**Geared stepper actuator for small joints: product brief**

**Who and why**
- Schools, labs and small shops build arm joints, index tables and camera mounts, and buy one to ten drives at a time from our catalogue.
- They want one unit to bolt in and wire up: a closed-loop NEMA 17 stepper with built-in driver, 50:1 strain wave reducer and shaft output.

**Performance**
- 3.5 N m rated, 8 N m peak, 120°/s, endless rotation.
- Rated load: 1.8 kg on a 200 mm arm at the shaft's end.
- Full step at the output 0.05° or finer; lost motion below 0.1°.
- 2,000 running hours.
- 24 V DC, 20 W at rated load. Step and direction inputs; set-up over USB-C.

**Size and mass**
- At most 140 mm long with the shaft, and 0.8 kg.
- Joint plates stand 50 mm apart. Only the wiring plug may reach outside a 50 mm square.

**Must fit**
- Customer's plate, 5 to 6 mm thick: 40 mm pilot bore with a 0.5 mm chamfer; on a 49 mm circle, two holes for M4 screws on one diagonal and two 8 mm holes, cut open to the bore, on the other.
- Pulleys and arms, their bores chamfered by 0.6 mm: 10 mm h7 shaft, 20 mm long, DIN 6885 key 3 × 3 × 14, M3 end thread.
- Our 42 mm motor range: NEMA 17 face with 31 mm hole square, 22 × 2 mm pilot and 5 mm shaft. Parts common to the range may use its tooling.

**Environment and service**
- Indoors, 5 to 40 °C, any attitude. No grease on the work or in the electronics.
- The driver can be exchanged without opening motor or gear.

**Business**
- 2,000 a year.
- Factory cost below 160 dollars.

---

**What the joint asks**

The load sets the torque: 1.8 kg × 9.81 × 0.2 m = 3.5 N m. At 120°/s, or 20 rpm, the output gives 7.3 W. Through 50:1 the motor turns at 1,000 rpm. I assume 65% efficiency, so the motor must give 3.5 / (50 × 0.65) = 0.11 N m at rated load and 0.25 N m at peak. A 48 mm long NEMA 17 motor should hold about 0.5 N m, an estimate still to be tested. At rest it could push 16 N m into the gear, twice the peak, so at rest and at low speed the driver must limit the current to 0.85 A, half of what the coils are wound for, which leaves 8 N m. That limit isn't in the model yet. The motor's test sets the final value.

The 2,000 hours matter most to the flexible cup. The wave bends it twice a motor turn: 2,000 × 60 × 1,000 × 2 = 240 million bends. It has to live below its fatigue limit.

**One line of pieces, 127 mm long**

The driver could lie along the motor's side, which would shorten the unit. But it is 14 mm deep, and 42 + 14 = 56 mm doesn't pass between plates 50 mm apart. It goes on the rear, where a chip on the board can also read a magnet on the motor shaft across 1.1 mm, without an encoder cable.

A finished gearbox on a shaft coupling would be quick to design, but a 20 mm coupling brings the length to 147 mm. I put the wave cam straight on the 5 mm motor shaft.

The output bearing is the next choice. Two ball bearings 7 mm wide, set 10 mm apart for stiffness, take 24 mm. Thirty crossed rollers of 3 mm on a 29 mm circle take about 7 mm. The ball bearings would make the unit about 144 mm long; pushed together they fit, but then resist tilting on a 7 mm base. I take the rollers. At peak torque a 200 mm arm pulls 40 N sideways at the shaft's end, 31.5 mm ahead of them, so they see 1.3 N m of tilt. With the shaft upright, though, the 1.8 kg on that arm tilts them by 3.5 N m; roller load and preload have to be worked out for this.

**Getting 102 teeth to meet 100**

The cup has 100 teeth and the fixed circular spline 102, which gives 50:1 with the output turning against the motor. The cam presses the cup 0.28 mm out of round. Its tooth tips then reach a radius of 15.09 mm at the lobes, 0.27 mm into spline teeth that start at 14.82 mm. On the short axis they stand at 14.53 mm and clear them.

The rim under the teeth is 0.26 mm thick. At the lobes its radius tightens from 14.13 to 13.46 mm, so it bends by 210,000 × 0.131 × (1/13.46 − 1/14.13), about 100 MPa. The tooth roots raise that to perhaps 210 MPa, an estimate to be tested. I give those roots a radius of 0.2 mm, which a hob can cut. The 0.2 mm wall carries 8 N m at 8,000 / (2π × 14.1² × 0.2) = 32 MPa of shear; the diaphragm carries about 80 MPa at the edge of its boss fillet. The steel yields in shear at roughly 400 MPa. The cup is 42CrMo4, quenched and tempered before it is cut. It is hobbed while still solid and then bored and ground inside, because a 0.2 mm wall would not stand up to a hob.

Lost motion of 0.1° is only 0.026 mm at the teeth. The spline's gaps therefore follow the path of the cup's teeth with no play. Grinding every cam to an oval within microns is the expensive way to match them. With 160 dollars for the whole unit, I have the cams milled, measured, sorted in steps of 0.005 mm and paired with cup and spline.

A compensating coupling in the cam would forgive errors of centring, but adds pieces and cost. I keep the cam rigid and pay in close seats: motor pilot, circular spline, barrel and race ring each have 0.01 mm of play. The adapter's pilot and spline bores are cut in one set-up.

**The way of 8 N m to the plate**

Six M2.5 screws and a 2 mm dowel, all on a 12 mm circle, hold the cup to the output hub. At 1.5 kN a screw, friction of 0.12 carries 6 × 1,500 × 0.12 × 6 mm = 6.5 N m. That covers rated load, and the dowel helps at peak, but only once the cup has slipped through the 0.012 mm of play in its slot. That is 0.11° at the output, over the lost motion allowed, so the screws' class and tightening must be set for more than 8,000 / (6 × 0.12 × 6) = 1.85 kN each. Alone the dowel would see 8 N m / 6 mm = 1.33 kN, or 425 MPa in shear, which a hardened pin, good for about 900 MPa, stands.

The circular spline sits in the flange, held by eight M1.6 screws that run on into the barrel, and by another dowel. Since the flange is what bolts to the plate, the output torque never enters the motor housing. Two M4 screws are then enough to carry the motor, whose own reaction is 0.25 N m: at 3 kN each, friction holds 2 × 3,000 × 0.12 × 24.5 mm = 17.6 N m. Their heads stand in the plate's two open holes.

Hub, inner roller track and shaft are one piece of 100Cr6, hardened where rollers and seal run. The outer track is split between two rings that are pressed together on the bench and screwed into the barrel as a closed bearing.

**Housing, motor and driver**

Adapter, flange, barrel and driver housing are 6061, turned or milled, since 2,000 a year doesn't repay new dies. Steel would make the adapter alone 73 g heavier, over half of what the mass limit leaves me. The motor's end caps are die-cast, its sheets stamped and its coil formers moulded, because those tools serve the whole 42 mm range.

A lip seal behind the gear keeps grease out of the motor, and another in the outer ring keeps it off the work. O-rings close the three housing joints.

Two M3 tie screws hold motor and adapter together. Two separate 60 mm screws come from the driver's lid and thread into the front cap. Taking those out frees the driver while the motor stays closed. A four-pin plug on the winding board meets a socket on the driver board, so no leads are in the way. The two bridge chips face the lid and shed their heat through a silicone pad.

Motor bearings, flexible bearing, rollers, seals, magnets, connectors and screws are bought.

**Putting it together**

The motor is built upright on its rear cap: shim, wave washer, stator, rotor, front cap, adapter, tie screws and seal. The cam, with its bearing, slides on until its bore's floor meets the shaft's end, and two set screws lock it. The reducer is built separately and slides over the bearing while the rotor turns slowly. The M4 screws are tightened in turn with the rotor running, so that the gear centres itself on the cam. The driver follows, then its plug, the key and the label. The encoder is calibrated at the end, and again after any exchange of the driver.

**Check against the brief**

- Rated 3.5 and peak 8 N m: to be tested. The static shear in cup and dowel allows them; the life of the teeth and the motor's torque, above all at 1,000 rpm on 24 V, are open.
- 120°/s and the 1.8 kg load: to be tested with the motor. Endless rotation: met, there is no stop.
- Full step: met, 360° / (200 × 50) = 0.036° against 0.05°.
- Lost motion: to be tested.
- 2,000 hours: to be tested, on the cup first.
- 24 V: to be tested on the board; its bridges are rated for 40 V. 20 W: to be tested; 7.3 / 0.65 plus about 4.5 W in the copper (1.7 A peak, 1.54 Ω a phase) is 16 W before iron, board and brake losses.
- Step, direction and USB-C: provided; function to be tested.
- Length: 127 mm without the brake, open with it. Width: met, 42.1 mm over the label; the plug stands out 14 mm.
- Mass: by estimate about 0.66 kg without the brake, open with it.
- Plate and shaft interfaces: met in nominal sizes; the shaft's h7 and the fit of the 40 mm barrel in its bore are to be tested.
- NEMA 17 face: met in hole places, pilot and shaft. Two holes are threaded and two are plain for the tie screws.
- Temperature, any attitude and grease: to be tested.
- Driver exchange: met, two screws.
- Volume: the processes suit 2,000 a year.
- Cost: not costed; the sum against 160 dollars has to be made before release. Shared motor tooling, sorted cams and housings without dies serve it.

I see three weak spots, and all of them stay open. There is no brake in the model yet: without current a hanging load turns the unit backward, and the driver only damps the fall. The falling arm can strike or trap a hand, so holding the load without current is a need that is missed, and the unit can't be released before the motor shaft gets a brake that closes without current. For the rated load it must hold 3.5 / 50 = 0.07 N m, with no help counted from the gear's friction, and it must also stop a moving arm. The length limit leaves it 140 − 127 = 13 mm, and the encoder's magnet already has the shaft's rear end. The brake's type and place have to be worked out, and whether one fits the limits of length, mass, power and cost is still open. The encoder sits on the rotor, so it doesn't see the cup twist; the twist has to be worked out against the 0.1°, and if it is too much, the output needs its own encoder. And the rigid cam depends on the centring of every seat between motor and gear: their errors must be added up, and the seats held closer if the teeth can't take the sum.

design.py (build123d, millimetres) builds the pieces and their assembly, and ends with product, the parts list, where each made piece names the folder of its shop programs. Its other words: bodies: what moves as one, the first standing still; joins: how the copies of a body hold; joints: a tree, each at 0 in the pose drawn; flexible: thin and springy; couples: gears, screws, belts and cables; cables: drawn only; order: each copy with the way it comes from, and how far; show: about six seconds of the product at work; stands: false if it is held, hung or bolted down; mounted: what a wall, door or bench holds; bends: pressed aside as the other moves; in_place: wound, tied or threaded where it sits; yearly: how many are made in a year; spec: the ratings, loads, sizes and flows of such a product; drives: what moves each axis; tools: tool points with their payload; tolerances: datums, sizes and fits that matter, by piece. Part 1 of 2:

FILE: design.py
"""Closed-loop NEMA 17 stepper with a 50:1 strain wave reducer and a shaft output.

Most pieces are built about their own z axis, which is the actuator's axis and points to the output.
"""
import math

from build123d import *


# ---------------------------------------------------------------- general
FRAME = 42
AXIS_HEIGHT = 35
FIT, TIGHT = 0.03, 0.02  # play, which comes off a spigot; interference of a press fit
CLOSE = 0.01  # play of the spigots that centre motor, gear and output bearing on each other
EDGE, BREAK = 0.3, 0.2  # lead-in chamfer, broken edge
LEAD_IN, SINK = 1, 0.3  # length of a slim lead-in; a thread's countersink, a side
CORD = 1  # O-ring section
MOTOR_HOLES = 31  # NEMA 17 square
TIE_CIRCLE = MOTOR_HOLES * math.sqrt(2)
SCREW_DIAGONAL, FREE_DIAGONAL = 45, 135  # housing and lid screws; mounting threads, tie and board screws
M16_CLEAR, M2_CLEAR, M25_CLEAR, M3_CLEAR, M4_CLEAR = 1.8, 2.2, 2.7, 3.4, 4.3
TAP_ROOM = 1.5  # a blind hole is drilled this much deeper than its thread

# ---------------------------------------------------------------- motor
FRONT_CAP_L, STACK_L, REAR_CAP_L = 8, 30, 10
MOTOR_L = FRONT_CAP_L + STACK_L + REAR_CAP_L
CAP_CORNER_D, STATOR_CORNER_D = 54, 50
SHEET = 0.5
POLES, POLE_TEETH, ROTOR_TEETH = 8, 6, 50
TOOTH_ANGLE = 360 / ROTOR_TEETH
ROTOR_D, AIR_GAP = 26, 0.1
STATOR_BORE = ROTOR_D + 2 * AIR_GAP
NOTCH_D, NOTCH_DEPTH = 0.95, 0.6  # gaps between the teeth of stator and rotor
POLE_W, SHOE_BACK, YOKE, SLOT_MOUTH = 4, 14.3, 18.7, 1.4  # shoe and yoke from the axis
SLOT_CORNER, STATOR_HOLE = 0.3, 3.2
INDEX_NOTCH, INDEX_AT, INDEX_TURN = 1, -2.8, 90  # each sheet is stacked a quarter turn on, which evens out the strip's thickness
FORMER_WALL, FORMER_PLAY, FORMER_PLATE, FORMER_H, SLEEVE_L = 0.9, 0.04, 0.8, 5.2, 14.5
FORMER_DRAFT, FORMER_CORNER, FORMER_LIP, FORMER_R = 0.5, 18.8, 5.2, 0.25
PEG_D, PEG_H, PEG_CIRCLE = 1.2, 0.7, 38.8
COIL_BUILD, WIRE_D, LINK_ANGLE = 2.8, 0.4, 13  # the wire leaves a coil this far off its middle
COIL_ENDS = [(-7, 14.4), (-9.6, 12.6), (9.6, 12.6), (7, 14.4)]  # pads on the winding board
CAP_DRAFT, POCKET_DRAFT, POCKET_CORNER = 1, 2, 1  # the draft that a die wants
CAP_POCKET, CAP_HUB_D, CAP_SPIGOT_L = 19, 26.8, 1
CAP_SIDE_POCKET = 19.3  # along the four sides, where it clears the vestige of the former's gate, 0.5 at most
FRONT_POCKET_DEPTH, REAR_POCKET_DEPTH = 6.3, 7.7
PILOT_D, PILOT_L = 22, 2  # NEMA 17 pilot
FRONT_EYE, REAR_EYE, REAR_PILOT_D, REAR_PILOT_L = 12, 10, 14, 1
TIE_HEAD_D, TIE_HEAD_DEPTH, TIE_SCREW_L, LID_SCREW_L = 6, 2.5, 50, 60
PIN_W, PIN_PITCH, PIN_L, PIN_BODY, PINS_Y = 0.64, 2.54, 6, 2.5, 16  # the motor plug, a four-pin header
PLUG_SLOT, SLOT_R = (12.5, 4), 1.5  # in rear cap and cover
SHAFT_D, SHAFT_FRONT, SHAFT_REAR = 5, 21, 3  # stands out of the motor by these
JOURNAL_D = SHAFT_D + 0.005  # k5 for the bearings
SHAFT_L = SHAFT_REAR + MOTOR_L + SHAFT_FRONT
CORE_SEAT_D, CORE_BORE, FLAT_L, FLAT_DEPTH = 7, 6.95, 11, 0.5
SHAFT_COLLAR_D, SHAFT_COLLAR_L, SEAT_OVERRUN = 8, 4, 3  # the collar and the seat's rear end are the bearings' shoulders
TAB_W, TAB_H, TAB_WAY_DEPTH = 2, 0.8, 0.9  # the key in each rotor sheet's bore, and its way in the shaft
TAB_WAY_W = TAB_W - TIGHT
TAB_TURN = TOOTH_ANGLE / 4  # the teeth stand this far off the key, so a core that is turned over is half a tooth on
CORE_SHEETS, MAGNET_D, MAGNET_BORE, MAGNET_L = 12, 24, 7.1, 1.5
CORE_L = CORE_SHEETS * SHEET
ROTOR_L = 4 * CORE_L + 2 * MAGNET_L
FILLER_SUNK = 0.03
# where each core starts, and whether it is turned over
CORES = [(0, False), (CORE_L + MAGNET_L, True), (2 * CORE_L + MAGNET_L, True), (3 * CORE_L + 2 * MAGNET_L, False)]
BEARING_D, BEARING_W = 16, 5  # 625ZZ bearing
BEARING_LANDS, BALL_D, BALLS, SHIELD_T = (8.5, 12.5), 2.8, 7, 0.2
BALL_CIRCLE = sum(BEARING_LANDS) / 2
WASHER_D, WASHER_BORE, WASHER_T, WASHER_WAVES = 15.6, 12, 0.3, 3  # it spreads in its pocket as it is squeezed
WASHER_H, WASHER_FREE = 1.6, 1.9  # its room and its free height
SHIM_D, SHIM_BORE, SHIM_T = 15.8, 12, 0.3  # chosen in steps of 0.1 to suit the stator as measured
SENSOR_MAGNET = (6, 2.5)
MAGNET_CUP_D, MAGNET_CUP_BORE, MAGNET_POCKET_D, MAGNET_POCKET_DEPTH, MAGNET_GAP = 8, 4.98, 6.04, 2, 0.1
WINDING_BOARD_T, WINDING_BOARD_W, WINDING_BOARD_BORE = 1, 23, 27.8
LABEL = (26, 16, 0.1)

# ---------------------------------------------------------------- driver
DRIVER_L, LID_L, CORNER_CUT = 14, 4.5, 4
DRIVER_WALL, LIP_W, LIP_H, LIP_PLAY = 1.75, 0.85, 0.5, 0.05
LID_FLOOR, COVER_FLOOR, PAD_R, MILL_R, LID_SCREW_HEAD = 1.2, 1.2, 3, 2.7, 5.6
LID_SEAT = LID_L - LIP_H
COVER_L = DRIVER_L - LID_SEAT
BOARD_W, BOARD_T, BOARD_CUT, BOARD_SCREW_CUT, BOARD_SCREW_CIRCLE = 38, 1.6, 3, 7.5, 45.2
USB_W, USB_H, USB_L, USB_WALL = 8.94, 3.26, 7.35, 0.3  # USB Type-C receptacle
USB_SLOT_W, USB_SLOT_FLOOR, USB_SLOT_L, USB_SLOT_R, USB_SLOT_END = 9.4, 0.6, 11, 1.5, 3
WAYS, WAY_PITCH = 10, 2.5
HEADER_W, HEADER_H, HEADER_L, HEADER_PINS_Y = 26.9, 8.1, 10.1, -12.4  # MC 0,5/10-G-2,5 header
WINDOW_W, WINDOW_L, TONGUE, USB_TONGUE_W, TONGUE_PLAY = 27.4, 11.2, 1, 11, 0.2
PLUG_W, PLUG_H, PLUG_L, PLUG_BACK = 25.6, 11.75, 12, 0.9  # its back lies this far before the board's
NOSE = (25, 5, 7)  # the part of the plug inside the header
CONTACT_PIN, CONTACT_L, CONTACT_GRIP = 0.8, 4.5, 0.04
BUTTON, BUTTON_AT = (2, 2.2, 2), 6.2
ENTRY_D, ENTRY_AT, CHANNEL = 2, 2.2, (2.4, 0.8)  # the wire entries lie in a channel
SOCKET = (10.7, 2.5, 8.5)  # upright socket for the motor plug
SOIC = (3.9, 4.9, 1.7)
BRIDGE_X, BRIDGE_Y = 10.5, (-2.6, 6.4)
PAD = (5, 15, 1.5)  # free; the bridges squeeze it to between 1.1 and 1.3

# ---------------------------------------------------------------- reducer housing
ADAPTER_L, FLANGE_L, BOSS_L, BARREL_L = 12.5, 7, 2.5, 21.5
HOUSING_CORNER_D, BARREL_D, MOUNT_CIRCLE, SEAM, BOSS_R = 55, 40, 49, 0.1, 0.4
SEAL_W, SEAL_GRIP = 7, 0.15  # the lip seal shares the motor pilot's bore
ADAPTER_FLOOR = PILOT_L + SEAL_W
TIE_THREAD_L = 6  # blind, so that the face under the flange's O-ring is unbroken
SPLINE_D, SPLINE_W, SPLINE_PROUD = 37, 5, 1.5
SPLINE_SCREWS, SPLINE_CIRCLE, SPLINE_THREAD_L = 8, 33.6, 5
DOWEL_D, DOWEL_L, DOWEL_ANGLE = 2, 10, 180 / SPLINE_SCREWS
DOWEL_AT, DOWEL_POCKET_D, DOWEL_POCKET_DEPTH = 8.7, 2.5, 0.7  # it is shut in between adapter and barrel
DOWEL_OVER, DOWEL_SLIP, DOWEL_DRILL = 0.008, 2.01, 1.85  # m6; the hole that slips over it; drill before reaming
CUP_ROOM, SPIGOT_D, SPIGOT_L = 30.4, 38, 3
GROOVE_W, GROOVE_DEPTH, SEAL_CORNER = 1.5, 0.8, 1.4  # O-ring grooves, and the chamfer that holds the flange's
BARREL_OVERALL = SPIGOT_L + BARREL_L
WEB = FLANGE_L + BOSS_L - SPIGOT_L - (SPLINE_W - SPLINE_PROUD)
RING_D, RING_PITCH, RING_THREAD_L, RELIEF_D, RELIEF_W = 37.5, 0.5, 6, 37.6, 1.5  # the thread's relief holds an O-ring
SPANNER_D, SPANNER_CIRCLE, SPANNER_DEPTH = 3, 32, 2.5

# ---------------------------------------------------------------- strain wave gear
FLEX_TEETH, SPLINE_TEETH = 100, 102
RATIO = FLEX_TEETH / (SPLINE_TEETH - FLEX_TEETH)
MODULE, PRESSURE_ANGLE, SHIFT, ADDENDUM = 0.3, 20, -1.2, 0.17
THINNING, TOOTH_ROOT_R = 0.16, 0.2  # wide, round roots share the rim's bending
CROWN = 0.005  # the cup flares: each flank falls back this much a mm either side of the balls
# how far the cam presses the cup out of round; the shop grinds no ovals, so cams are milled, measured and paired
WAVE = 0.28
# radius and half width of the circular spline's gaps at tip, flank and root: the path of the cup's teeth over the balls, with no play
SPLINE_FLANK = [(14.82, 0.195), (14.94, 0.14), (15.22, 0.07)]
WAVE_BORE, WAVE_D, WAVE_RING, WAVE_BALL, WAVE_BALLS = 21, 28, 0.7, 2.4, 19  # flexible bearing
CUP_PLAY = 0.005  # the greased cup slides over the bearing, whose outer ring only the wave presses against it
CUP_BORE, CAM_D = WAVE_D + CUP_PLAY, WAVE_BORE + TIGHT
CUP_WALL, CUP_DEPTH, CUP_L, CUP_CORNER, TOOTH_RUNOUT = 0.2, 16, 18, 0.8, 1
MOUTH_CHAMFER, MOUTH_L = 0.15, 0.4  # lead-in of 20 degrees, in the bore and on the teeth
DIAPHRAGM_T, DIAPHRAGM_ROOT_T, TAPER_D = 0.15, 0.2, 22  # it thins from the boss to this diameter
CUP_BOSS_D, CUP_PILOT_D, CUP_PILOT_L = 17, 6, 1.5
CUP_SCREWS, CUP_CIRCLE, CUP_THREAD_L, CLAMP_T, CLAMP_R = 6, 12, 5, 2, 0.4
CUP_PIN_L, CUP_PIN_PROUD, CUP_PIN_DEPTH = 6, 1.8, 4.5
CUP_SLOT = (2.6, 2.02)  # radial, so that the dowel clocks the cup and leaves the centring to the pilot
CAM_W, CAM_SUNK, CAM_SHOULDER_D, CAM_SHOULDER_L = 4, 0.5, 22.4, 1
CAM_HUB_D, CAM_BORE, CAM_FLOOR, CAM_VENT, SET_SCREW_AT, SET_SCREW_L = 13, 5.01, 0.8, 3, 7, 4
CAM_DRILL, REAM_SHORT = 4.8, 0.5  # the bore's last bit stays as drilled, round the shaft's lead-in
RETAINER_BORE, RETAINER_L, RETAINER_GRIP = 16, 1.5, 0.04
GREASE_SKIN, GREASE_BANK = 0.5, 4.5  # its depth behind the wave bearing and on the diaphragm
BALLS_AT = CAM_SUNK + CAM_W / 2  # from the cup's mouth
FLEX_MID_R = MODULE * (FLEX_TEETH / 2 + SHIFT)
FLEX_TIP_R, FLEX_ROOT_R = FLEX_MID_R + ADDENDUM, FLEX_MID_R - 1.25 * MODULE
SPLINE_TIP_R = SPLINE_FLANK[0][0]

# ---------------------------------------------------------------- output
HUB_D, HUB_PROUD, COLLAR_D, COLLAR_L, OUTPUT_D, OUTPUT_L = 25, 1, 12, 0.5, 10, 20
ROOT_R, TIP_CHAMFER = 0.5, 0.5
END_THREAD_L = 6  # M3, depth
KEY_W, KEY_L, KEYWAY_DEPTH, KEY_END = 3, 14, 1.8, 3
KEYWAY_W = KEY_W - TIGHT  # P9
ROLLERS, ROLLER_D, ROLLER_L, ROLLER_CIRCLE = 30, 3, 2.8, 29
VEE = ROLLER_D / math.sqrt(2)  # from a roller's centre to the root of either track
LAND_GAP, RACE_D, RACE_L, HUB_LAND_L, VEE_RELIEF = 0.3, 36, 3.5, 7.5, 0.8
SKIRT_BORE, SKIRT_D, SKIRT_L, SKIRT_ROOM = 34.2, 35.8, 2, 0.2  # the race ring's skirt grips the outer ring
RING_BORE, HUB_SEAL_D, HUB_SEAL_W, HUB_SEAL_AT = 25.2, 29, 3, 3.5

# ---------------------------------------------------------------- places along the axis, from the motor's face
STACK_AT = -FRONT_CAP_L - STACK_L
ROTOR_AT = STACK_AT + (STACK_L - ROTOR_L) / 2
REAR_BEARING_AT = ROTOR_AT - SEAT_OVERRUN - BEARING_W
FRONT_BEARING_AT = ROTOR_AT + ROTOR_L + SHAFT_COLLAR_L
FRONT_SEAT = FRONT_BEARING_AT + BEARING_W + FRONT_CAP_L  # depth of each cap's bearing pocket
REAR_SEAT = STACK_AT - REAR_BEARING_AT + WASHER_H + SHIM_T
SHAFT_AT = -MOTOR_L - SHAFT_REAR
MAGNET_CUP_L = REAR_BEARING_AT - SHAFT_AT + MAGNET_GAP + MAGNET_POCKET_DEPTH
LID_AT = -MOTOR_L - DRIVER_L
BOARD_AT = LID_AT + LID_SEAT
WINDING_BOARD_AT = STACK_AT - FORMER_H - WINDING_BOARD_T
SPLINE_AT = ADAPTER_L - SPLINE_PROUD
CAM_AT = SPLINE_AT + CAM_SUNK
CAM_DEPTH = SHAFT_FRONT - CAM_AT  # the bore's floor stops on the shaft's end
CAM_L = CAM_DEPTH + CAM_FLOOR
BARREL_AT = ADAPTER_L + FLANGE_L + BOSS_L - SPIGOT_L
NOSE_AT = BARREL_AT + BARREL_OVERALL
HUB_AT = SPLINE_AT + CUP_L
RACE_AT = HUB_AT + 1
ROLLERS_AT = RACE_AT + RACE_L
RING_L = NOSE_AT - ROLLERS_AT
HUB_L = NOSE_AT + HUB_PROUD - HUB_AT
OUTPUT_OVERALL = HUB_L + COLLAR_L + OUTPUT_L

UP = (Align.CENTER, Align.CENTER, Align.MIN)
DOWN = (Align.CENTER, Align.CENTER, Align.MAX)


# ================================================================ shared outlines
def polar(radius, angle):
    return radius * math.cos(math.radians(angle)), radius * math.sin(math.radians(angle))


def turned_by(point, angle):
    c, s = polar(1, angle)
    return point[0] * c - point[1] * s, point[0] * s + point[1] * c


def on_circle(diameter, count, start=0):
    return [polar(diameter / 2, start + 360 * k / count) for k in range(count)]


def in_row(count, pitch):
    return [(k - (count - 1) / 2) * pitch for k in range(count)]


def half_section(*points):
    """The (radius, z) outline of a turned piece."""
    with BuildSketch(Plane.XZ) as section:
        Polygon(*points, align=None)
    return section.sketch


def frame_outline(corner_d):
    """The square frame, its corners cut to a circle."""
    with BuildSketch() as outline:
        Rectangle(FRAME, FRAME)
        Circle(corner_d / 2, mode=Mode.INTERSECT)
    return outline.sketch


def driver_outline(inset=0, radius=0):
    """The driver's square with its cut corners, drawn in by inset."""
    with BuildSketch() as outline:
        Rectangle(FRAME - 2 * inset, FRAME - 2 * inset)
        chamfer(outline.vertices(), CORNER_CUT - inset * (2 - math.sqrt(2)))
        if radius:
            fillet(outline.vertices(), radius)
    return outline.sketch


def plug_slot():
    with BuildSketch() as slot:
        with Locations((0, PINS_Y)):
            RectangleRounded(*PLUG_SLOT, SLOT_R)
    return slot.sketch


def slot_points(inset=0):
    """Corners of the winding slot that lies about +x, between two poles."""
    half = 180 / POLES
    side, shoe, yoke = POLE_W / 2 + inset, SHOE_BACK + inset, YOKE - inset
    lower = [turned_by(p, -half) for p in ((shoe, side), (yoke, side))]
    ridge = 1 / math.cos(math.radians(half))
    return [(shoe * ridge, 0), *lower, (yoke * ridge, 0), *[(x, -y) for x, y in reversed(lower)]]


def notch_centres():
    """Centres of the gaps between the teeth of all stator poles."""
    radius = STATOR_BORE / 2 + NOTCH_DEPTH - NOTCH_D / 2
    return [polar(radius, 360 * pole / POLES + a) for pole in range(POLES) for a in in_row(POLE_TEETH - 1, TOOTH_ANGLE)]


def half_tooth(radius, z=BALLS_AT):
    """Half the thickness of the flexspline's involute tooth at a radius, z from the cup's mouth."""
    pressure = math.radians(PRESSURE_ANGLE)
    here = math.acos(MODULE * FLEX_TEETH / 2 * math.cos(pressure) / radius)
    angle = (math.pi / 2 + 2 * SHIFT * math.tan(pressure)) / FLEX_TEETH + math.tan(pressure) - pressure - math.tan(here) + here
    return radius * angle - THINNING / 2 - CROWN * abs(z - BALLS_AT)


def tooth_gap(flank):
    """A tooth gap about +x. Its flanks are arcs through three points, each a radius and the half width there."""
    upper = [polar(r, math.degrees(half / r)) for r, half in flank]
    lower = [(x, -y) for x, y in upper]
    with BuildSketch() as gap:
        with BuildLine():
            for side in (upper, lower):
                ThreePointArc(*side)
            for end in (0, 2):
                Line(upper[end], lower[end])
        make_face()
    return gap.sketch


def flexspline_gap(z):
    radii = FLEX_ROOT_R, FLEX_MID_R, FLEX_TIP_R + ADDENDUM / 2
    with BuildSketch(Plane.XY.offset(z)) as gap:
        add(tooth_gap([(r, math.pi * r / FLEX_TEETH - half_tooth(r, z)) for r in radii]))
        fillet(gap.vertices().group_by(Axis.X)[0], TOOTH_ROOT_R)
    return gap.sketch


def spline_opening():
    """The circular spline's bore with its gaps, one of them on +x."""
    with BuildSketch() as opening:
        Circle(SPLINE_TIP_R)
        with PolarLocations(0, SPLINE_TEETH):
            add(tooth_gap(SPLINE_FLANK))
    return opening.sketch


def oval_arcs(diameter):
    """The wave as four arcs that blend at 45 degrees and are together as long as the circle: centre offset, end and flank radius."""
    reach = WAVE * (2 + math.sqrt(2))
    return reach, diameter / 2 + WAVE - reach, diameter / 2 - WAVE + reach


def oval_points(diameter):
    reach, end_r, _ = oval_arcs(diameter)
    x, y = reach + end_r / math.sqrt(2), end_r / math.sqrt(2)
    return [(x, -y), (x, y), (-x, y), (-x, -y)]


def oval(diameter):
    _, end_r, flank_r = oval_arcs(diameter)
    corners = oval_points(diameter)
    with BuildSketch() as outline:
        with BuildLine():
            for k in range(4):
                RadiusArc(corners[k], corners[(k + 1) % 4], -(flank_r if k % 2 else end_r))
        make_face()
    return outline.sketch


TIE_HOLES = on_circle(TIE_CIRCLE, 4, SCREW_DIAGONAL)
LID_SCREW_HOLES = on_circle(TIE_CIRCLE, 2, SCREW_DIAGONAL)
TIE_SCREW_HOLES = on_circle(TIE_CIRCLE, 2, FREE_DIAGONAL)
BOARD_SCREW_HOLES = on_circle(BOARD_SCREW_CIRCLE, 2, FREE_DIAGONAL)
HOUSING_SCREW_HOLES = on_circle(MOUNT_CIRCLE, 2, SCREW_DIAGONAL)
MOUNTING_HOLES = on_circle(MOUNT_CIRCLE, 2, FREE_DIAGONAL)
SPLINE_HOLES = on_circle(SPLINE_CIRCLE, SPLINE_SCREWS)
DOWEL_HOLE = polar(SPLINE_CIRCLE / 2, DOWEL_ANGLE)
CUP_HOLES = on_circle(CUP_CIRCLE, CUP_SCREWS)
CUP_PIN_ANGLE = 180 / CUP_SCREWS
CUP_PIN = polar(CUP_CIRCLE / 2, CUP_PIN_ANGLE)
SPANNER_HOLES = on_circle(SPANNER_CIRCLE, 2, 90)
PEGS = on_circle(PEG_CIRCLE, POLES, 180 / POLES)
WAY_X = in_row(WAYS, WAY_PITCH)
PIN_X = in_row(4, PIN_PITCH)


# ================================================================ driver
def lid_pocket():
    """The room for the parts on the board's back, with a pad left in each corner."""
    pad = 2 * (FRAME / 2 - MOTOR_HOLES / 2 + PAD_R)
    with BuildSketch() as outline:
        Rectangle(FRAME - 2 * DRIVER_WALL, FRAME - 2 * DRIVER_WALL)
        with GridLocations(FRAME, FRAME, 2, 2):
            RectangleRounded(pad, pad, PAD_R, mode=Mode.SUBTRACT)
        fillet([v for v in outline.vertices() if max(abs(v.X), abs(v.Y)) > FRAME / 2 - DRIVER_WALL - 0.01], MILL_R)
    return outline.sketch


def make_driver_lid():
    with BuildPart() as slot:
        with BuildSketch(Plane.XY.offset(USB_SLOT_FLOOR)):
            with Locations((-FRAME / 2, 0)):
                RectangleRounded(2 * USB_SLOT_L, USB_SLOT_W, USB_SLOT_END)
        extrude(amount=LID_L)
        fillet(slot.edges().group_by(Axis.Z)[0], USB_SLOT_R)
    with BuildPart() as lid:
        extrude(driver_outline(), LID_L)
        chamfer(lid.edges().group_by(Axis.Z)[0], EDGE)
        extrude(Plane.XY.offset(LID_SEAT) * driver_outline(DRIVER_WALL - LIP_W - LIP_PLAY, MILL_R), LIP_H, mode=Mode.SUBTRACT)
        extrude(Plane.XY.offset(LID_FLOOR) * lid_pocket(), LID_L, mode=Mode.SUBTRACT)
        add(slot.part, mode=Mode.SUBTRACT)
        with Locations(*[Location((x, y, 0), (180, 0, 0)) for x, y in LID_SCREW_HOLES]):
            CounterSinkHole(M3_CLEAR / 2, LID_SCREW_HEAD / 2, counter_sink_angle=90)  # for DIN 965 M3
        with Locations(*BOARD_SCREW_HOLES):
            Hole(2 / 2)
    return lid.part


def tongue_relief():
    """Room in the cover's wall for the board's tongue under the USB socket."""
    with BuildSketch() as outline:
        with Locations((-BOARD_W / 2 - TONGUE - TONGUE_PLAY, 0)):
            RectangleRounded(USB_SLOT_L, USB_TONGUE_W + 2 * MILL_R, MILL_R, align=(Align.MIN, Align.CENTER))
    return outline.sketch


def cover_pocket():
    """Two corners stay solid up to the lid screws' axes, so that these clamp through metal."""
    half = FRAME / 2 - DRIVER_WALL
    free, solid = half - CORNER_CUT + DRIVER_WALL * (2 - math.sqrt(2)), MOTOR_HOLES - half
    side = [(half, -free), (half, solid), (solid, half), (-free, half)]
    with BuildSketch() as outline:
        Polygon(*side, *[(-x, -y) for x, y in side], align=None)
        fillet(outline.vertices(), MILL_R)
    return outline.sketch


def header_window():
    with BuildSketch() as outline:
        with Locations((0, -FRAME / 2)):
            RectangleRounded(WINDOW_W, 2 * WINDOW_L, SLOT_R)
    return outline.sketch


def make_driver_cover():
    with BuildPart() as cover:
        extrude(Plane.XY.offset(LIP_H) * driver_outline(), COVER_L - LIP_H)
        chamfer(cover.edges().group_by(Axis.Z)[-1], EDGE)
        extrude(driver_outline(DRIVER_WALL - LIP_W, MILL_R), LIP_H)
        extrude(cover_pocket(), COVER_L - COVER_FLOOR, mode=Mode.SUBTRACT)
        extrude(tongue_relief(), BOARD_T + TONGUE_PLAY, mode=Mode.SUBTRACT)
        extrude(header_window(), COVER_L, mode=Mode.SUBTRACT)
        extrude(plug_slot(), COVER_L, mode=Mode.SUBTRACT)
        Hole(REAR_PILOT_D / 2)
        with Locations(*LID_SCREW_HOLES):
            Hole(M3_CLEAR / 2)
        with Locations(LID_SCREW_HOLES[1]):  # opened into the window, or a skin would stay
            Box(M3_CLEAR, 2 * SLOT_R, COVER_L, align=(Align.MIN, Align.CENTER, Align.MIN), mode=Mode.SUBTRACT)
    return cover.part


def board_points():
    """The driver board's outline, with tongues under the USB socket and the terminal header."""
    h, u, t = BOARD_W / 2, USB_TONGUE_W / 2, HEADER_W / 2
    c, s = h - BOARD_CUT, h - BOARD_SCREW_CUT
    usb = [(-h, u + TONGUE), (-h - TONGUE, u), (-h - TONGUE, -u), (-h, -u - TONGUE)]
    header = [(TONGUE - s, -h - TONGUE), (t - TONGUE, -h - TONGUE), (t, -h)]
    return [(h, -c), (h, s), (s, h), (-c, h), (-h, c), *usb, (-h, -s), *header, (c, -h)]


def make_driver_board():
    with BuildPart() as board:
        with BuildSketch():
            Polygon(*board_points(), align=None)
        extrude(amount=BOARD_T)
        with Locations(*LID_SCREW_HOLES):
            Hole(M3_CLEAR / 2)
        with Locations(*BOARD_SCREW_HOLES):
            Hole(M2_CLEAR / 2)
    return board.part


def make_thermal_pad():
    with BuildPart() as pad:
        with BuildSketch():
            RectangleRounded(*PAD[:2], 1)
        extrude(amount=PAD[2])
    return pad.part


def make_usb_socket():
    """Its mouth is at x = 0 and looks to -x; it hangs under the board at z = 0."""
    mouth = Plane.YZ.shift_origin((0, 0, -USB_H / 2))
    with BuildPart() as socket:
        with BuildSketch(mouth):
            RectangleRounded(USB_W, USB_H, 1.4)
        extrude(amount=USB_L)
        with BuildSketch(mouth):
            RectangleRounded(USB_W - 2 * USB_WALL, USB_H - 2 * USB_WALL, 1.4 - USB_WALL)
        extrude(amount=6.2, mode=Mode.SUBTRACT)
    return socket.part


def make_usb_tongue():
    with BuildPart() as tongue:
        with BuildSketch(Plane.YZ.shift_origin((0, 0, -USB_H / 2)).offset(6.2)):
            RectangleRounded(USB_W - 2 * USB_WALL, USB_H - 2 * USB_WALL, 1.4 - USB_WALL)
        extrude(amount=-1)
        with Locations((3.5, 0, -USB_H / 2)):
            Box(4.5, 6.7, 0.7)
    return tongue.part


def make_terminal_header():
    """Its mouth is at y = 0 and looks to -y."""
    with BuildPart() as header:
        Box(HEADER_W, HEADER_L, HEADER_H, align=(Align.CENTER, Align.MIN, Align.MIN))
        with Locations((0, 0, HEADER_H / 2)):
            Box(NOSE[0], NOSE[2], NOSE[1], align=(Align.CENTER, Align.MIN, Align.CENTER), mode=Mode.SUBTRACT)
        with Locations(*[(x, NOSE[2], HEADER_H / 2) for x in WAY_X]):
            Box(CONTACT_PIN, CONTACT_L, CONTACT_PIN, align=(Align.CENTER, Align.MAX, Align.CENTER))
    return header.part


def make_terminal_plug():
    """Its shoulder is at y = 0, its back at z = 0; the wires enter from -y."""
    contacts = BOARD_T + HEADER_H / 2 - PLUG_BACK
    with BuildPart() as plug:
        Box(PLUG_W, PLUG_L, PLUG_H, align=(Align.CENTER, Align.MAX, Align.MIN))
        chamfer(plug.edges().filter_by(Axis.X).group_by(Axis.Z)[-1].sort_by(Axis.Y)[-1], 0.5)
        with Locations((0, 0, contacts)):
            Box(NOSE[0], NOSE[2], NOSE[1], align=(Align.CENTER, Align.MIN, Align.CENTER))
        with Locations(*[(x, NOSE[2], contacts) for x in WAY_X]):
            Box(CONTACT_PIN - CONTACT_GRIP, CONTACT_L, CONTACT_PIN, align=(Align.CENTER, Align.MAX, Align.CENTER), mode=Mode.SUBTRACT)
        with BuildSketch(Plane.XY.offset(PLUG_H)):  # test holes
            with Locations(*[(x, -2.9) for x in WAY_X]):
                Rectangle(0.7, 1.5, align=(Align.CENTER, Align.MIN))
                Rectangle(1.3, 0.5, align=(Align.CENTER, Align.MIN))
        extrude(amount=-2, mode=Mode.SUBTRACT)
        with Locations(*[(x, -7.8, PLUG_H) for x in WAY_X]):  # marking grooves
            Box(1.6, 7, 0.6, align=DOWN, mode=Mode.SUBTRACT)
        with Locations((0, -PLUG_L, ENTRY_AT)):
            Box(PLUG_W, 2 * CHANNEL[1], CHANNEL[0], mode=Mode.SUBTRACT)
        with BuildSketch(Plane.XZ.offset(PLUG_L)):
            with Locations(*[(x, ENTRY_AT) for x in WAY_X]):
                Circle(ENTRY_D / 2)
            with Locations(*[(x, BUTTON_AT) for x in WAY_X]):
                Rectangle(*BUTTON[:2])
            with Locations(*[(x, PLUG_H - 1.8) for x in WAY_X]):
                Rectangle(1.2, 0.8)
        extrude(amount=-4, mode=Mode.SUBTRACT)
    return plug.part


def make_release_button():
    with BuildPart() as button:
        with BuildSketch(Plane.XZ.offset(-4)):
            Rectangle(*BUTTON[:2])
        extrude(amount=4 + BUTTON[2])
        with Locations((0, -BUTTON[2], 0)):  # notch for a screwdriver
            Box(BUTTON[0], 0.8, 0.6, mode=Mode.SUBTRACT)
    return button.part


def make_motor_socket():
    """It stands on the driver board and reaches through the cover; funnels lead the pins in."""
    with BuildPart() as socket:
        Box(*SOCKET, align=UP)
        with BuildSketch(Plane.XY.offset(SOCKET[2])):
            with Locations(*[(x, 0) for x in PIN_X]):
                Rectangle(PIN_W - CONTACT_GRIP, PIN_W)
        extrude(amount=-PIN_L, mode=Mode.SUBTRACT)
        chamfer([edge for mouth in socket.faces().sort_by(Axis.Z)[-1].inner_wires() for edge in mouth.edges()], 2 * EDGE)
    return socket.part


def make_motor_plug():
    """It stands on the winding board. Its tails are clipped 0.6 behind that, which leaves 1 to the coils."""
    with BuildPart() as plug:
        Box(len(PIN_X) * PIN_PITCH, PIN_PITCH, PIN_BODY, align=UP)
        with Locations(*[(x, 0, PIN_BODY) for x in PIN_X]):
            Box(PIN_W, PIN_W, PIN_L, align=UP)
        chamfer(plug.edges().group_by(Axis.Z)[-1], BREAK)
    return plug.part


def make_chip():
    """An SOIC-8 package."""
    with BuildPart() as chip:
        Box(*SOIC, align=UP)
        with GridLocations(0, 1.27, 1, 4):
            Box(6, 0.4, 0.25, align=UP)
    return chip.part


# ================================================================ motor
def cap_shell(length, depth):
    """An end cap's cast faces: a drafted tray about a hub, open toward the stator at z = 0."""
    with BuildPart() as pocket:
        with BuildSketch() as octagon:
            Rectangle(2 * CAP_SIDE_POCKET, 2 * CAP_SIDE_POCKET)
            Rectangle(2 * CAP_POCKET, 2 * CAP_POCKET, rotation=SCREW_DIAGONAL, mode=Mode.INTERSECT)
            fillet(octagon.vertices(), 2 * POCKET_CORNER)
        extrude(amount=depth, taper=POCKET_DRAFT)
        Cone(CAP_HUB_D / 2, CAP_HUB_D / 2 + depth * math.tan(math.radians(POCKET_DRAFT)), depth, align=UP, mode=Mode.SUBTRACT)
        fillet(pocket.edges().group_by(Axis.Z)[-1], POCKET_CORNER)
    with BuildPart() as cap:
        extrude(frame_outline(CAP_CORNER_D), length, taper=CAP_DRAFT)
        add(pocket.part, mode=Mode.SUBTRACT)
    return cap.part


def make_front_cap():
    with BuildPart() as cap:
        add(cap_shell(FRONT_CAP_L, FRONT_POCKET_DEPTH))
        Cylinder((STATOR_BORE - FIT) / 2, CAP_SPIGOT_L, align=DOWN)
        with Locations((0, 0, FRONT_CAP_L)):
            Cylinder((PILOT_D - CLOSE) / 2, PILOT_L, align=UP)
        with Locations((0, 0, FRONT_SEAT)):
            Cylinder(BEARING_D / 2, FRONT_SEAT + CAP_SPIGOT_L, align=DOWN, mode=Mode.SUBTRACT)
        Hole(FRONT_EYE / 2)
        chamfer(cap.edges().group_by(Axis.Z)[0] + cap.edges().group_by(Axis.Z)[-1], EDGE)
        with Locations(*LID_SCREW_HOLES):
            Hole(3 / 2)
        with Locations(*TIE_SCREW_HOLES):
            Hole(M3_CLEAR / 2)
    return cap.part


def make_rear_cap():
    """Its z axis points to the rear."""
    with BuildPart() as cap:
        add(cap_shell(REAR_CAP_L, REAR_POCKET_DEPTH))
        Cylinder((STATOR_BORE - FIT) / 2, CAP_SPIGOT_L, align=DOWN)
        with Locations((0, 0, REAR_CAP_L)):
            Cylinder((REAR_PILOT_D - FIT) / 2, REAR_PILOT_L, align=UP)
        with Locations((0, 0, REAR_SEAT)):
            Cylinder(BEARING_D / 2, REAR_SEAT + CAP_SPIGOT_L, align=DOWN, mode=Mode.SUBTRACT)
        Hole(REAR_EYE / 2)
        chamfer(cap.edges().group_by(Axis.Z)[0] + cap.edges().group_by(Axis.Z)[-1], EDGE)
        with Locations(*[(x, y, REAR_CAP_L) for x, y in TIE_HOLES]):
            CounterBoreHole(M3_CLEAR / 2, TIE_HEAD_D / 2, TIE_HEAD_DEPTH)
        extrude(Plane.XY.offset(REAR_POCKET_DEPTH - POCKET_CORNER) * plug_slot(), REAR_CAP_L, mode=Mode.SUBTRACT)
    return cap.part


def stator_slot():
    with BuildSketch() as slot:
        Polygon(*slot_points(), align=None)
        fillet(slot.vertices(), SLOT_CORNER)
        with Locations((SHOE_BACK, 0)):
            Rectangle(2 * (SHOE_BACK - ROTOR_D / 2 + 1), SLOT_MOUTH)
    return slot.sketch


def stator_outline():
    with BuildSketch() as outline:
        add(frame_outline(STATOR_CORNER_D))
        with Locations((FRAME / 2 + INDEX_NOTCH / 5, INDEX_AT)):
            Circle(INDEX_NOTCH / 2, mode=Mode.SUBTRACT)
    return outline.sketch


def make_stator_lamination():
    with BuildPart() as lamination:
        with BuildSketch():
            add(stator_outline())
            Circle(STATOR_BORE / 2, mode=Mode.SUBTRACT)
            with PolarLocations(0, POLES, 180 / POLES):
                add(stator_slot(), mode=Mode.SUBTRACT)
            with Locations(*notch_centres()):
                Circle(NOTCH_D / 2, mode=Mode.SUBTRACT)
            with Locations(*TIE_HOLES):
                Circle(STATOR_HOLE / 2, mode=Mode.SUBTRACT)
        extrude(amount=SHEET)
    return lamination.part


def former_opening():
    """The room for the wire in one lined slot, with the gap that the winding needle passes."""
    with BuildSketch() as room:
        Polygon(*slot_points(FORMER_PLAY + FORMER_WALL), align=None)
        fillet([corner for corner in room.vertices() if abs(corner.Y) > SLOT_MOUTH], FORMER_R)
        with Locations((FORMER_CORNER + 1, 0)):
            Rectangle(2, 2 * POLE_W, mode=Mode.SUBTRACT)
        lip = [turned_by((u, FORMER_LIP), -180 / POLES) for u in (SHOE_BACK - 1, SHOE_BACK + 2)]
        Polygon(*lip, *[(x, -y) for x, y in reversed(lip)], align=None)
    return room.sketch


def former_plan():
    with BuildSketch() as plan:
        RegularPolygon(YOKE - FORMER_PLAY, POLES, major_radius=False, rotation=180 / POLES)
        RegularPolygon(SHOE_BACK + FORMER_PLAY, POLES, major_radius=False, rotation=180 / POLES, mode=Mode.SUBTRACT)
        with PolarLocations(0, POLES, 180 / POLES):
            add(former_opening(), mode=Mode.SUBTRACT)
    return plan.sketch


def make_coil_former():
    """Its plate lies on the stack at z = 0."""
    lined = FORMER_PLAY + FORMER_WALL
    with BuildPart() as sleeve:
        with BuildSketch() as liner:
            Polygon(*slot_points(FORMER_PLAY), align=None)
            fillet([corner for corner in liner.vertices() if abs(corner.Y) > SLOT_MOUTH], 2 * SLOT_CORNER)
            add(former_opening(), mode=Mode.SUBTRACT)
        extrude(amount=-SLEEVE_L)
        draft(sleeve.faces().filter_by(Plane.XY, reverse=True), Plane.XY, -FORMER_DRAFT)
    with BuildPart() as bed:  # of each coil
        with BuildSketch(Plane.XY.offset(FORMER_PLATE)):
            with Locations(((SHOE_BACK + YOKE) / 2, 0)):
                Rectangle(YOKE - SHOE_BACK - 2 * lined, POLE_W + 2 * lined + 1)
        extrude(amount=FORMER_H, taper=-FORMER_DRAFT)
        fillet(bed.edges().group_by(Axis.Z)[0].filter_by(Axis.Y), FORMER_R)
    with BuildPart() as former:
        extrude(former_plan(), FORMER_H)
        draft(former.faces().filter_by(Plane.XY, reverse=True), Plane.XY, FORMER_DRAFT)
        with PolarLocations(0, POLES):
            add(bed.part, mode=Mode.SUBTRACT)
        with PolarLocations(0, POLES, 180 / POLES):
            add(sleeve.part)
        with Locations(*[(x, y, FORMER_H) for x, y in PEGS[1:3] + PEGS[5:7]]):
            Cone(PEG_D / 2, PEG_D / 2 - 0.05, PEG_H, align=UP)
    return former.part


def make_coil():
    """The winding of the pole on +x, about the stack's middle."""
    lined = FORMER_PLAY + FORMER_WALL
    across, along = POLE_W + 2 * lined, STACK_L + 2 * FORMER_PLATE
    with BuildPart() as coil:
        with BuildSketch(Plane.YZ.offset(SHOE_BACK + lined)):
            RectangleRounded(across + 2 * COIL_BUILD, along + 2 * COIL_BUILD, COIL_BUILD)
            Rectangle(across, along, mode=Mode.SUBTRACT)
        extrude(amount=YOKE - SHOE_BACK - 2 * lined)
        chamfer(coil.edges().filter_by(Axis.X, reverse=True), FORMER_R)
    return coil.part


def winding_board_outline():
    with BuildSketch() as outline:
        RegularPolygon(YOKE - 0.1, POLES, major_radius=False, rotation=180 / POLES)
        with Locations((0, YOKE)):
            Rectangle(WINDING_BOARD_W, YOKE, mode=Mode.INTERSECT)
        Circle(WINDING_BOARD_BORE / 2, mode=Mode.SUBTRACT)
        with Locations(*PEGS[1:3]):
            Circle(PEG_D / 2 + 0.15, mode=Mode.SUBTRACT)
    return outline.sketch


def make_winding_board():
    with BuildPart() as board:
        extrude(winding_board_outline(), WINDING_BOARD_T)
    return board.part


def make_motor_shaft():
    """The cores go over the knurled seat from the rear, keyed in its way, and stop on the collar."""
    journal, seat, collar = JOURNAL_D / 2, CORE_SEAT_D / 2, SHAFT_COLLAR_D / 2
    rear, stop, front = (z - SHAFT_AT for z in (REAR_BEARING_AT + BEARING_W, ROTOR_AT + ROTOR_L, FRONT_BEARING_AT))
    with BuildPart() as shaft:
        revolve(half_section(
            (0, 0), (journal - EDGE, 0), (journal, EDGE), (journal, rear), (seat - BREAK / 2, rear), (seat, rear + LEAD_IN), (seat, stop),
            (collar, stop), (collar, front), (journal, front), (journal, SHAFT_L - LEAD_IN), (journal - EDGE, SHAFT_L), (0, SHAFT_L)),
            Axis.Z)
        with BuildSketch(Plane.YZ.offset(seat - TAB_WAY_DEPTH)):
            with Locations((0, (rear + stop) / 2)):
                SlotCenterToCenter(stop - rear, TAB_WAY_W, rotation=90)
        extrude(amount=collar, mode=Mode.SUBTRACT)
        with Locations((SHAFT_D / 2, 0, SHAFT_L)):
            Box(2 * FLAT_DEPTH, SHAFT_D, FLAT_L, align=DOWN, mode=Mode.SUBTRACT)
    return shaft.part


def rotor_outline(turn=TAB_TURN):
    with BuildSketch() as outline:
        Circle(ROTOR_D / 2)
        with PolarLocations(ROTOR_D / 2 - NOTCH_DEPTH + NOTCH_D / 2, ROTOR_TEETH, TOOTH_ANGLE / 2 + turn):
            Circle(NOTCH_D / 2, mode=Mode.SUBTRACT)
    return outline.sketch


def rotor_bore():
    with BuildSketch() as bore:
        Circle(CORE_BORE / 2)
        with Locations((CORE_SEAT_D / 2, 0)):
            RectangleRounded(2 * TAB_H, TAB_W, SLOT_CORNER, mode=Mode.SUBTRACT)
    return bore.sketch


def make_rotor_lamination():
    with BuildPart() as lamination:
        extrude(rotor_outline(), SHEET)
        extrude(rotor_bore(), SHEET, mode=Mode.SUBTRACT)
    return lamination.part


def make_rotor_filler():
    """Resin in the gaps of the teeth and round the magnets."""
    with BuildPart() as filler:
        Cylinder(ROTOR_D / 2 - FILLER_SUNK, ROTOR_L, align=UP)
        Hole(MAGNET_D / 2)
        for z, over in CORES:
            extrude(Plane.XY.offset(z) * rotor_outline(-TAB_TURN if over else TAB_TURN), CORE_L, mode=Mode.SUBTRACT)
    return filler.part


def make_ring(outside, bore, length):
    with BuildPart() as ring:
        Cylinder(outside / 2, length, align=UP)
        Hole(bore / 2)
    return ring.part


def make_bearing_inner():
    """Inner ring and balls."""
    with BuildPart() as ring:
        add(make_ring(BEARING_LANDS[0], SHAFT_D, BEARING_W))
        with Locations((0, 0, BEARING_W / 2)), PolarLocations(BALL_CIRCLE / 2, BALLS):
            Sphere(BALL_D / 2)
    return ring.part


def make_bearing_outer():
    """Outer ring and both shields."""
    with BuildPart() as ring:
        Cylinder(BEARING_D / 2, BEARING_W, align=UP)
        chamfer(ring.edges().filter_by(GeomType.CIRCLE), EDGE)
        Hole(BEARING_LANDS[1] / 2)
        with Locations((0, 0, BEARING_W / 2)):
            Torus(BALL_CIRCLE / 2, BALL_D / 2, mode=Mode.SUBTRACT)
        with Locations((0, 0, SHIELD_T), (0, 0, BEARING_W - 2 * SHIELD_T)):
            add(make_ring(BEARING_LANDS[1], BEARING_LANDS[0] + 2 * SHIELD_T, SHIELD_T))
    return ring.part


def make_wave_washer():
    """Drawn at its free height: it presses the rear bearing forward with 50 N, twice the cam's thrust."""
    steps, span = 8, 360 / WASHER_WAVES
    with BuildPart() as wave:
        for k in range(steps + 1):
            rise = (WASHER_FREE - WASHER_T) * (1 - math.cos(2 * math.pi * k / steps)) / 2
            with BuildSketch(Plane.XZ.rotated((0, 0, span * k / steps))):
                with Locations((WASHER_BORE / 2, rise)):
                    Rectangle((WASHER_D - WASHER_BORE) / 2, WASHER_T, align=(Align.MIN, Align.MIN))
        loft()
    with BuildPart() as washer:
        with PolarLocations(0, WASHER_WAVES):
            add(wave.part)
    return washer.part


def make_magnet_cup():
    """It is pressed on the shaft up to the rear bearing's inner ring, and centres the encoder's magnet."""
    with BuildPart() as cup:
        Cylinder(MAGNET_CUP_D / 2, MAGNET_CUP_L, align=UP)
        with Locations((0, 0, MAGNET_CUP_L)):
            CounterBoreHole(MAGNET_CUP_BORE / 2, MAGNET_POCKET_D / 2, MAGNET_POCKET_DEPTH)
        rims = cup.edges().group_by(Axis.Z)
        chamfer(rims[0] + rims[-1], EDGE)
    return cup.part


def make_sensor_magnet():
    with BuildPart() as magnet:
        Cylinder(SENSOR_MAGNET[0] / 2, SENSOR_MAGNET[1], align=UP)
        chamfer(magnet.edges().filter_by(GeomType.CIRCLE), 0.15)
    return magnet.part


def make_label():
    with BuildPart() as label:
        with BuildSketch():
            RectangleRounded(*LABEL[:2], 1.5)
        extrude(amount=LABEL[2])
    return label.part


# ================================================================ reducer
def make_adapter():
    with BuildPart() as adapter:
        extrude(frame_outline(HOUSING_CORNER_D), ADAPTER_L)
        Hole(PILOT_D / 2)
        with Locations((0, 0, ADAPTER_L)):
            Hole(SPLINE_D / 2, ADAPTER_L - ADAPTER_FLOOR)
        rims = adapter.edges().group_by(Axis.Z)
        seal_mouth = adapter.edges().filter_by_position(Axis.Z, ADAPTER_FLOOR, ADAPTER_FLOOR).sort_by(SortBy.LENGTH)[:1]
        chamfer(rims[0] + rims[-1] + seal_mouth, BREAK)
        with Locations(*TIE_SCREW_HOLES):
            Cylinder(3 / 2, TIE_THREAD_L, align=UP, mode=Mode.SUBTRACT)
            Cylinder(2.5 / 2, TIE_THREAD_L + TAP_ROOM, align=UP, mode=Mode.SUBTRACT)
        with Locations(*HOUSING_SCREW_HOLES):
            Hole(4 / 2)
        with Locations((*DOWEL_HOLE, ADAPTER_FLOOR)):
            Hole(DOWEL_POCKET_D / 2, DOWEL_POCKET_DEPTH)
    return adapter.part

def make_flange():
    """The square mounting flange: its two free M4 threads hold the actuator to a machine."""
    seat, top = SPLINE_W - SPLINE_PROUD, FLANGE_L + BOSS_L
    with BuildPart() as flange:
        extrude(frame_outline(HOUSING_CORNER_D), FLANGE_L)
        chamfer(flange.edges().group_by(Axis.Z)[0] + flange.edges().group_by(Axis.Z)[-1], BREAK)
        Cylinder(BARREL_D / 2, top, align=UP)
        fillet(flange.faces().filter_by(Plane.XY).sort_by(Axis.Z)[1].inner_wires()[0].edges(), BOSS_R)
        bore = half_section(
            (0, 0), (SPLINE_D / 2 + SEAL_CORNER, 0), (SPLINE_D / 2, SEAL_CORNER), (SPLINE_D / 2, seat), (CUP_ROOM / 2, seat),
            (CUP_ROOM / 2, seat + WEB), (SPIGOT_D / 2, seat + WEB), (SPIGOT_D / 2, top - EDGE), (SPIGOT_D / 2 + EDGE, top), (0, top))
        revolve(bore, Axis.Z, mode=Mode.SUBTRACT)
        with Locations(*HOUSING_SCREW_HOLES):
            Hole(M4_CLEAR / 2)
        with Locations(*[(x, y, FLANGE_L) for x, y in MOUNTING_HOLES]):
            CounterSinkHole(4 / 2, 4 / 2 + SINK, counter_sink_angle=90)
        with Locations(*SPLINE_HOLES):
            Hole(M16_CLEAR / 2)
        with Locations(DOWEL_HOLE):
            Hole(DOWEL_D / 2)
    return flange.part


def make_barrel():
    spigot, shoulder, top = (SPIGOT_D - CLOSE) / 2, SPIGOT_L + SEAM, BARREL_OVERALL
    race, thread = RACE_AT - BARREL_AT, BARREL_OVERALL - RING_THREAD_L
    with BuildPart() as barrel:
        revolve(half_section(
            (CUP_ROOM / 2, 0), (spigot - EDGE, 0), (spigot, EDGE), (spigot, shoulder), (BARREL_D / 2 - BREAK, shoulder),
            (BARREL_D / 2, shoulder + BREAK), (BARREL_D / 2, top - EDGE), (BARREL_D / 2 - EDGE, top), (RING_D / 2, top),
            (RING_D / 2, thread), (RELIEF_D / 2, thread), (RELIEF_D / 2, thread - RELIEF_W), (RACE_D / 2 + EDGE, thread - RELIEF_W),
            (RACE_D / 2, thread - RELIEF_W - EDGE), (RACE_D / 2, race), (CUP_ROOM / 2, race)), Axis.Z)
        with BuildSketch(Plane.XZ):
            with Locations((SPIGOT_D / 2, SPIGOT_L / 2)):
                Rectangle(2 * GROOVE_DEPTH, GROOVE_W)
        revolve(axis=Axis.Z, mode=Mode.SUBTRACT)
        with Locations(*SPLINE_HOLES):
            Cylinder(1.6 / 2, SPLINE_THREAD_L, align=UP, mode=Mode.SUBTRACT)
            Cylinder(1.25 / 2, SPLINE_THREAD_L + TAP_ROOM, align=UP, mode=Mode.SUBTRACT)
    return barrel.part


def make_circular_spline():
    with BuildPart() as spline:
        Cylinder((SPLINE_D - CLOSE) / 2, SPLINE_W, align=UP)
        chamfer(spline.edges().filter_by(GeomType.CIRCLE), EDGE)
        with Locations((0, 0, SPLINE_W)):  # lead-in for the cup's teeth
            Cone(SPLINE_TIP_R - EDGE, SPLINE_TIP_R + EDGE, 2 * EDGE, align=DOWN, mode=Mode.SUBTRACT)
        extrude(spline_opening(), SPLINE_W, mode=Mode.SUBTRACT)
        with Locations(*SPLINE_HOLES):
            Hole(M16_CLEAR / 2)
        with Locations(DOWEL_HOLE):
            Hole(DOWEL_SLIP / 2)
    return spline.part


def cup_section():
    bore, wall, back = CUP_BORE / 2, CUP_BORE / 2 + CUP_WALL, CUP_DEPTH + DIAPHRAGM_T
    foot = CUP_BOSS_D / 2, CUP_DEPTH + DIAPHRAGM_ROOT_T
    with BuildSketch(Plane.XZ) as section:
        Polygon(
            (bore, MOUTH_L), (bore + MOUTH_CHAMFER, 0), (FLEX_TIP_R - MOUTH_CHAMFER, 0), (FLEX_TIP_R, MOUTH_L), (FLEX_TIP_R, SPLINE_W),
            (wall, SPLINE_W + TOOTH_RUNOUT), (wall, back), (TAPER_D / 2, back), foot,
            (CUP_BOSS_D / 2, CUP_L), (CUP_PILOT_D / 2 + BREAK, CUP_L), (CUP_PILOT_D / 2, CUP_L - BREAK), (CUP_PILOT_D / 2, CUP_DEPTH),
            (bore, CUP_DEPTH), align=None)
        for corner, radius in (((bore, CUP_DEPTH), CUP_CORNER), ((wall, back), CUP_CORNER + CUP_WALL), (foot, CUP_CORNER)):
            fillet(section.vertices().sort_by_distance(corner)[0], radius)
    return section.sketch


def make_flexspline():
    """Drawn round, as it is made. The wave generator bends its rim into mesh at two places."""
    with BuildPart() as gap:
        loft([flexspline_gap(z) for z in (-TOOTH_RUNOUT, BALLS_AT, SPLINE_W + TOOTH_RUNOUT)], ruled=True)
    with BuildPart() as cup:
        revolve(cup_section(), Axis.Z)
        with PolarLocations(0, FLEX_TEETH, 180 / FLEX_TEETH):
            add(gap.part, mode=Mode.SUBTRACT)
        with Locations(*CUP_HOLES):
            Hole(M25_CLEAR / 2)
        with BuildSketch(Plane.XY.offset(CUP_DEPTH)):
            with Locations(CUP_PIN):
                SlotOverall(*CUP_SLOT, rotation=CUP_PIN_ANGLE)
        extrude(amount=CUP_L - CUP_DEPTH, mode=Mode.SUBTRACT)
    return cup.part


def make_gear_grease():
    """The store that lines the cup. The third of the fill that goes into teeth, bearings and seal lips is not drawn"""
    bore, start = CUP_BORE / 2, CAM_SUNK + CAM_W
    with BuildPart() as grease:
        revolve(half_section((bore - GREASE_SKIN, start), (bore, start), (bore, CUP_DEPTH), (bore - GREASE_BANK, CUP_DEPTH)), Axis.Z)
        fillet(grease.edges().group_by(Axis.Z)[-1].sort_by(SortBy.LENGTH)[-1], CUP_CORNER)
    return grease.part


def make_clamp_ring():
    with BuildPart() as ring:
        Cylinder(CUP_BOSS_D / 2, CLAMP_T, align=UP)
        fillet(ring.edges().sort_by(Axis.Z)[-1], CLAMP_R)  # the diaphragm bends over this edge
        Hole(CUP_PILOT_D / 2)
        with Locations(*CUP_HOLES):
            Hole(M25_CLEAR / 2)
    return ring.part


def make_wave_cam():
    """The bearing is held between its shoulder and the retainer. The floor of its bore stops on the motor shaft's end."""
    with BuildPart() as cam:
        extrude(oval(CAM_D), CAM_W)
        chamfer(cam.edges().group_by(Axis.Z)[0], EDGE)
        Cylinder((RETAINER_BORE + RETAINER_GRIP) / 2, RETAINER_L, align=DOWN)
        with Locations((0, 0, CAM_W)):
            Cylinder(CAM_SHOULDER_D / 2, CAM_SHOULDER_L, align=UP)
            Cylinder(CAM_HUB_D / 2, CAM_L - CAM_W, align=UP)
        with Locations((0, 0, -RETAINER_L)):
            Cylinder(CAM_BORE / 2, RETAINER_L + CAM_DEPTH - REAM_SHORT, align=UP, mode=Mode.SUBTRACT)
            Cylinder(CAM_DRILL / 2, RETAINER_L + CAM_DEPTH, align=UP, mode=Mode.SUBTRACT)
        chamfer(cam.edges().group_by(Axis.Z)[-1] + cam.edges().group_by(Axis.Z)[0], EDGE)
        Hole(CAM_VENT / 2)
        for side in (Plane.YZ, Plane.ZX):
            with BuildSketch(side.shift_origin((0, 0, SET_SCREW_AT))):
                Circle(3 / 2)
            extrude(amount=CAM_HUB_D, mode=Mode.SUBTRACT)
    return cam.part


def make_wave_retainer():
    with BuildPart() as ring:
        add(make_ring(CAM_SHOULDER_D, RETAINER_BORE, RETAINER_L))
        chamfer(ring.edges().group_by(Axis.Z)[-1].sort_by(SortBy.LENGTH)[0], BREAK)
    return ring.part


def make_wave_bearing_inner():
    """Inner ring and balls of the flexible bearing, in the cam's shape; its cage is left out"""
    pitch = (WAVE_BORE + WAVE_D) / 4
    with BuildPart() as ring:
        extrude(oval(WAVE_BORE + 2 * WAVE_RING), CAM_W)
        extrude(oval(WAVE_BORE), CAM_W, mode=Mode.SUBTRACT)
        for k in range(WAVE_BALLS):
            angle = 360 * k / WAVE_BALLS
            with Locations((*polar(pitch + WAVE * math.cos(math.radians(2 * angle)), angle), CAM_W / 2)):
                Sphere(WAVE_BALL / 2, rotation=(0, 0, angle + 90))
    return ring.part


def make_wave_bearing_outer():
    """Drawn round: it bends with the cup."""
    with BuildPart() as ring:
        Cylinder(WAVE_D / 2, CAM_W, align=UP)
        fillet(ring.edges().filter_by(GeomType.CIRCLE), EDGE)
        Hole(WAVE_D / 2 - WAVE_RING)
        with Locations((0, 0, CAM_W / 2)):
            Torus((WAVE_BORE + WAVE_D) / 4, WAVE_BALL / 2, mode=Mode.SUBTRACT)
    return ring.part


def make_output_shaft():
    """Hub, inner race and shaft in one piece."""
    land, mid, pilot = ROLLER_CIRCLE / 2 - LAND_GAP, ROLLERS_AT - HUB_AT, (CUP_PILOT_D - CLOSE) / 2
    foot, top = HUB_L + COLLAR_L, OUTPUT_OVERALL
    with BuildPart() as shaft:
        revolve(half_section(
            (0, -CUP_PILOT_L), (pilot - EDGE, -CUP_PILOT_L), (pilot, EDGE - CUP_PILOT_L), (pilot, 0), (land - EDGE, 0), (land, EDGE),
            (land, mid - VEE + LAND_GAP), (ROLLER_CIRCLE / 2 - VEE, mid), (land, mid + VEE - LAND_GAP), (land, HUB_LAND_L),
            (HUB_D / 2, HUB_LAND_L), (HUB_D / 2, HUB_L - TIP_CHAMFER), (HUB_D / 2 - TIP_CHAMFER, HUB_L), (COLLAR_D / 2, HUB_L),
            (COLLAR_D / 2, foot), (OUTPUT_D / 2, foot), (OUTPUT_D / 2, top - TIP_CHAMFER),
            (OUTPUT_D / 2 - TIP_CHAMFER, top), (0, top)), Axis.Z)
        for z in (HUB_LAND_L, foot):
            fillet(shaft.edges().filter_by_position(Axis.Z, z, z).sort_by(SortBy.LENGTH)[0], ROOT_R)
        with BuildSketch(Plane.XZ):  # relief at the root of the track
            with Locations((ROLLER_CIRCLE / 2, mid)):
                Rectangle(2 * VEE, VEE_RELIEF)
        revolve(axis=Axis.Z, mode=Mode.SUBTRACT)
        with Locations(*CUP_HOLES):
            Cylinder(2.5 / 2, CUP_THREAD_L, align=UP, mode=Mode.SUBTRACT)
            Cylinder(2.05 / 2, CUP_THREAD_L + TAP_ROOM, align=UP, mode=Mode.SUBTRACT)
        with Locations(CUP_PIN):
            Cylinder(DOWEL_D / 2, CUP_PIN_DEPTH, align=UP, mode=Mode.SUBTRACT)
            Cylinder(DOWEL_DRILL / 2, CUP_PIN_DEPTH + TAP_ROOM, align=UP, mode=Mode.SUBTRACT)
        with Locations((0, 0, top)):
            CounterSinkHole(3 / 2, 3 / 2 + SINK, END_THREAD_L, 90)
            Hole(2.5 / 2, END_THREAD_L + TAP_ROOM)
        with BuildSketch(Plane.YZ.offset(OUTPUT_D / 2 - KEYWAY_DEPTH)):
            with Locations((0, top - KEY_END - KEY_L / 2)):
                SlotOverall(KEY_L, KEYWAY_W, rotation=90)
        extrude(amount=KEY_W, mode=Mode.SUBTRACT)
    return shaft.part


def make_key():
    with BuildPart() as key:
        with BuildSketch(Plane.YZ):
            SlotOverall(KEY_L, KEY_W, rotation=90)
        extrude(amount=KEY_W)
    return key.part


def make_race_ring():
    """The rear half of the outer track. Its skirt is pressed over the outer ring, which closes the bearing on the bench."""
    outside, land, top = (RACE_D - CLOSE) / 2, ROLLER_CIRCLE / 2 + LAND_GAP, RACE_L + SKIRT_L
    with BuildPart() as ring:
        revolve(half_section(
            (land, 0), (outside - EDGE, 0), (outside, EDGE), (outside, RACE_L - EDGE), (SKIRT_D / 2, RACE_L), (SKIRT_D / 2, top),
            (SKIRT_BORE / 2 + EDGE, top), (SKIRT_BORE / 2, top - EDGE), (SKIRT_BORE / 2, RACE_L),
            (ROLLER_CIRCLE / 2 + VEE, RACE_L), (land, RACE_L - VEE + LAND_GAP)), Axis.Z)
    return ring.part
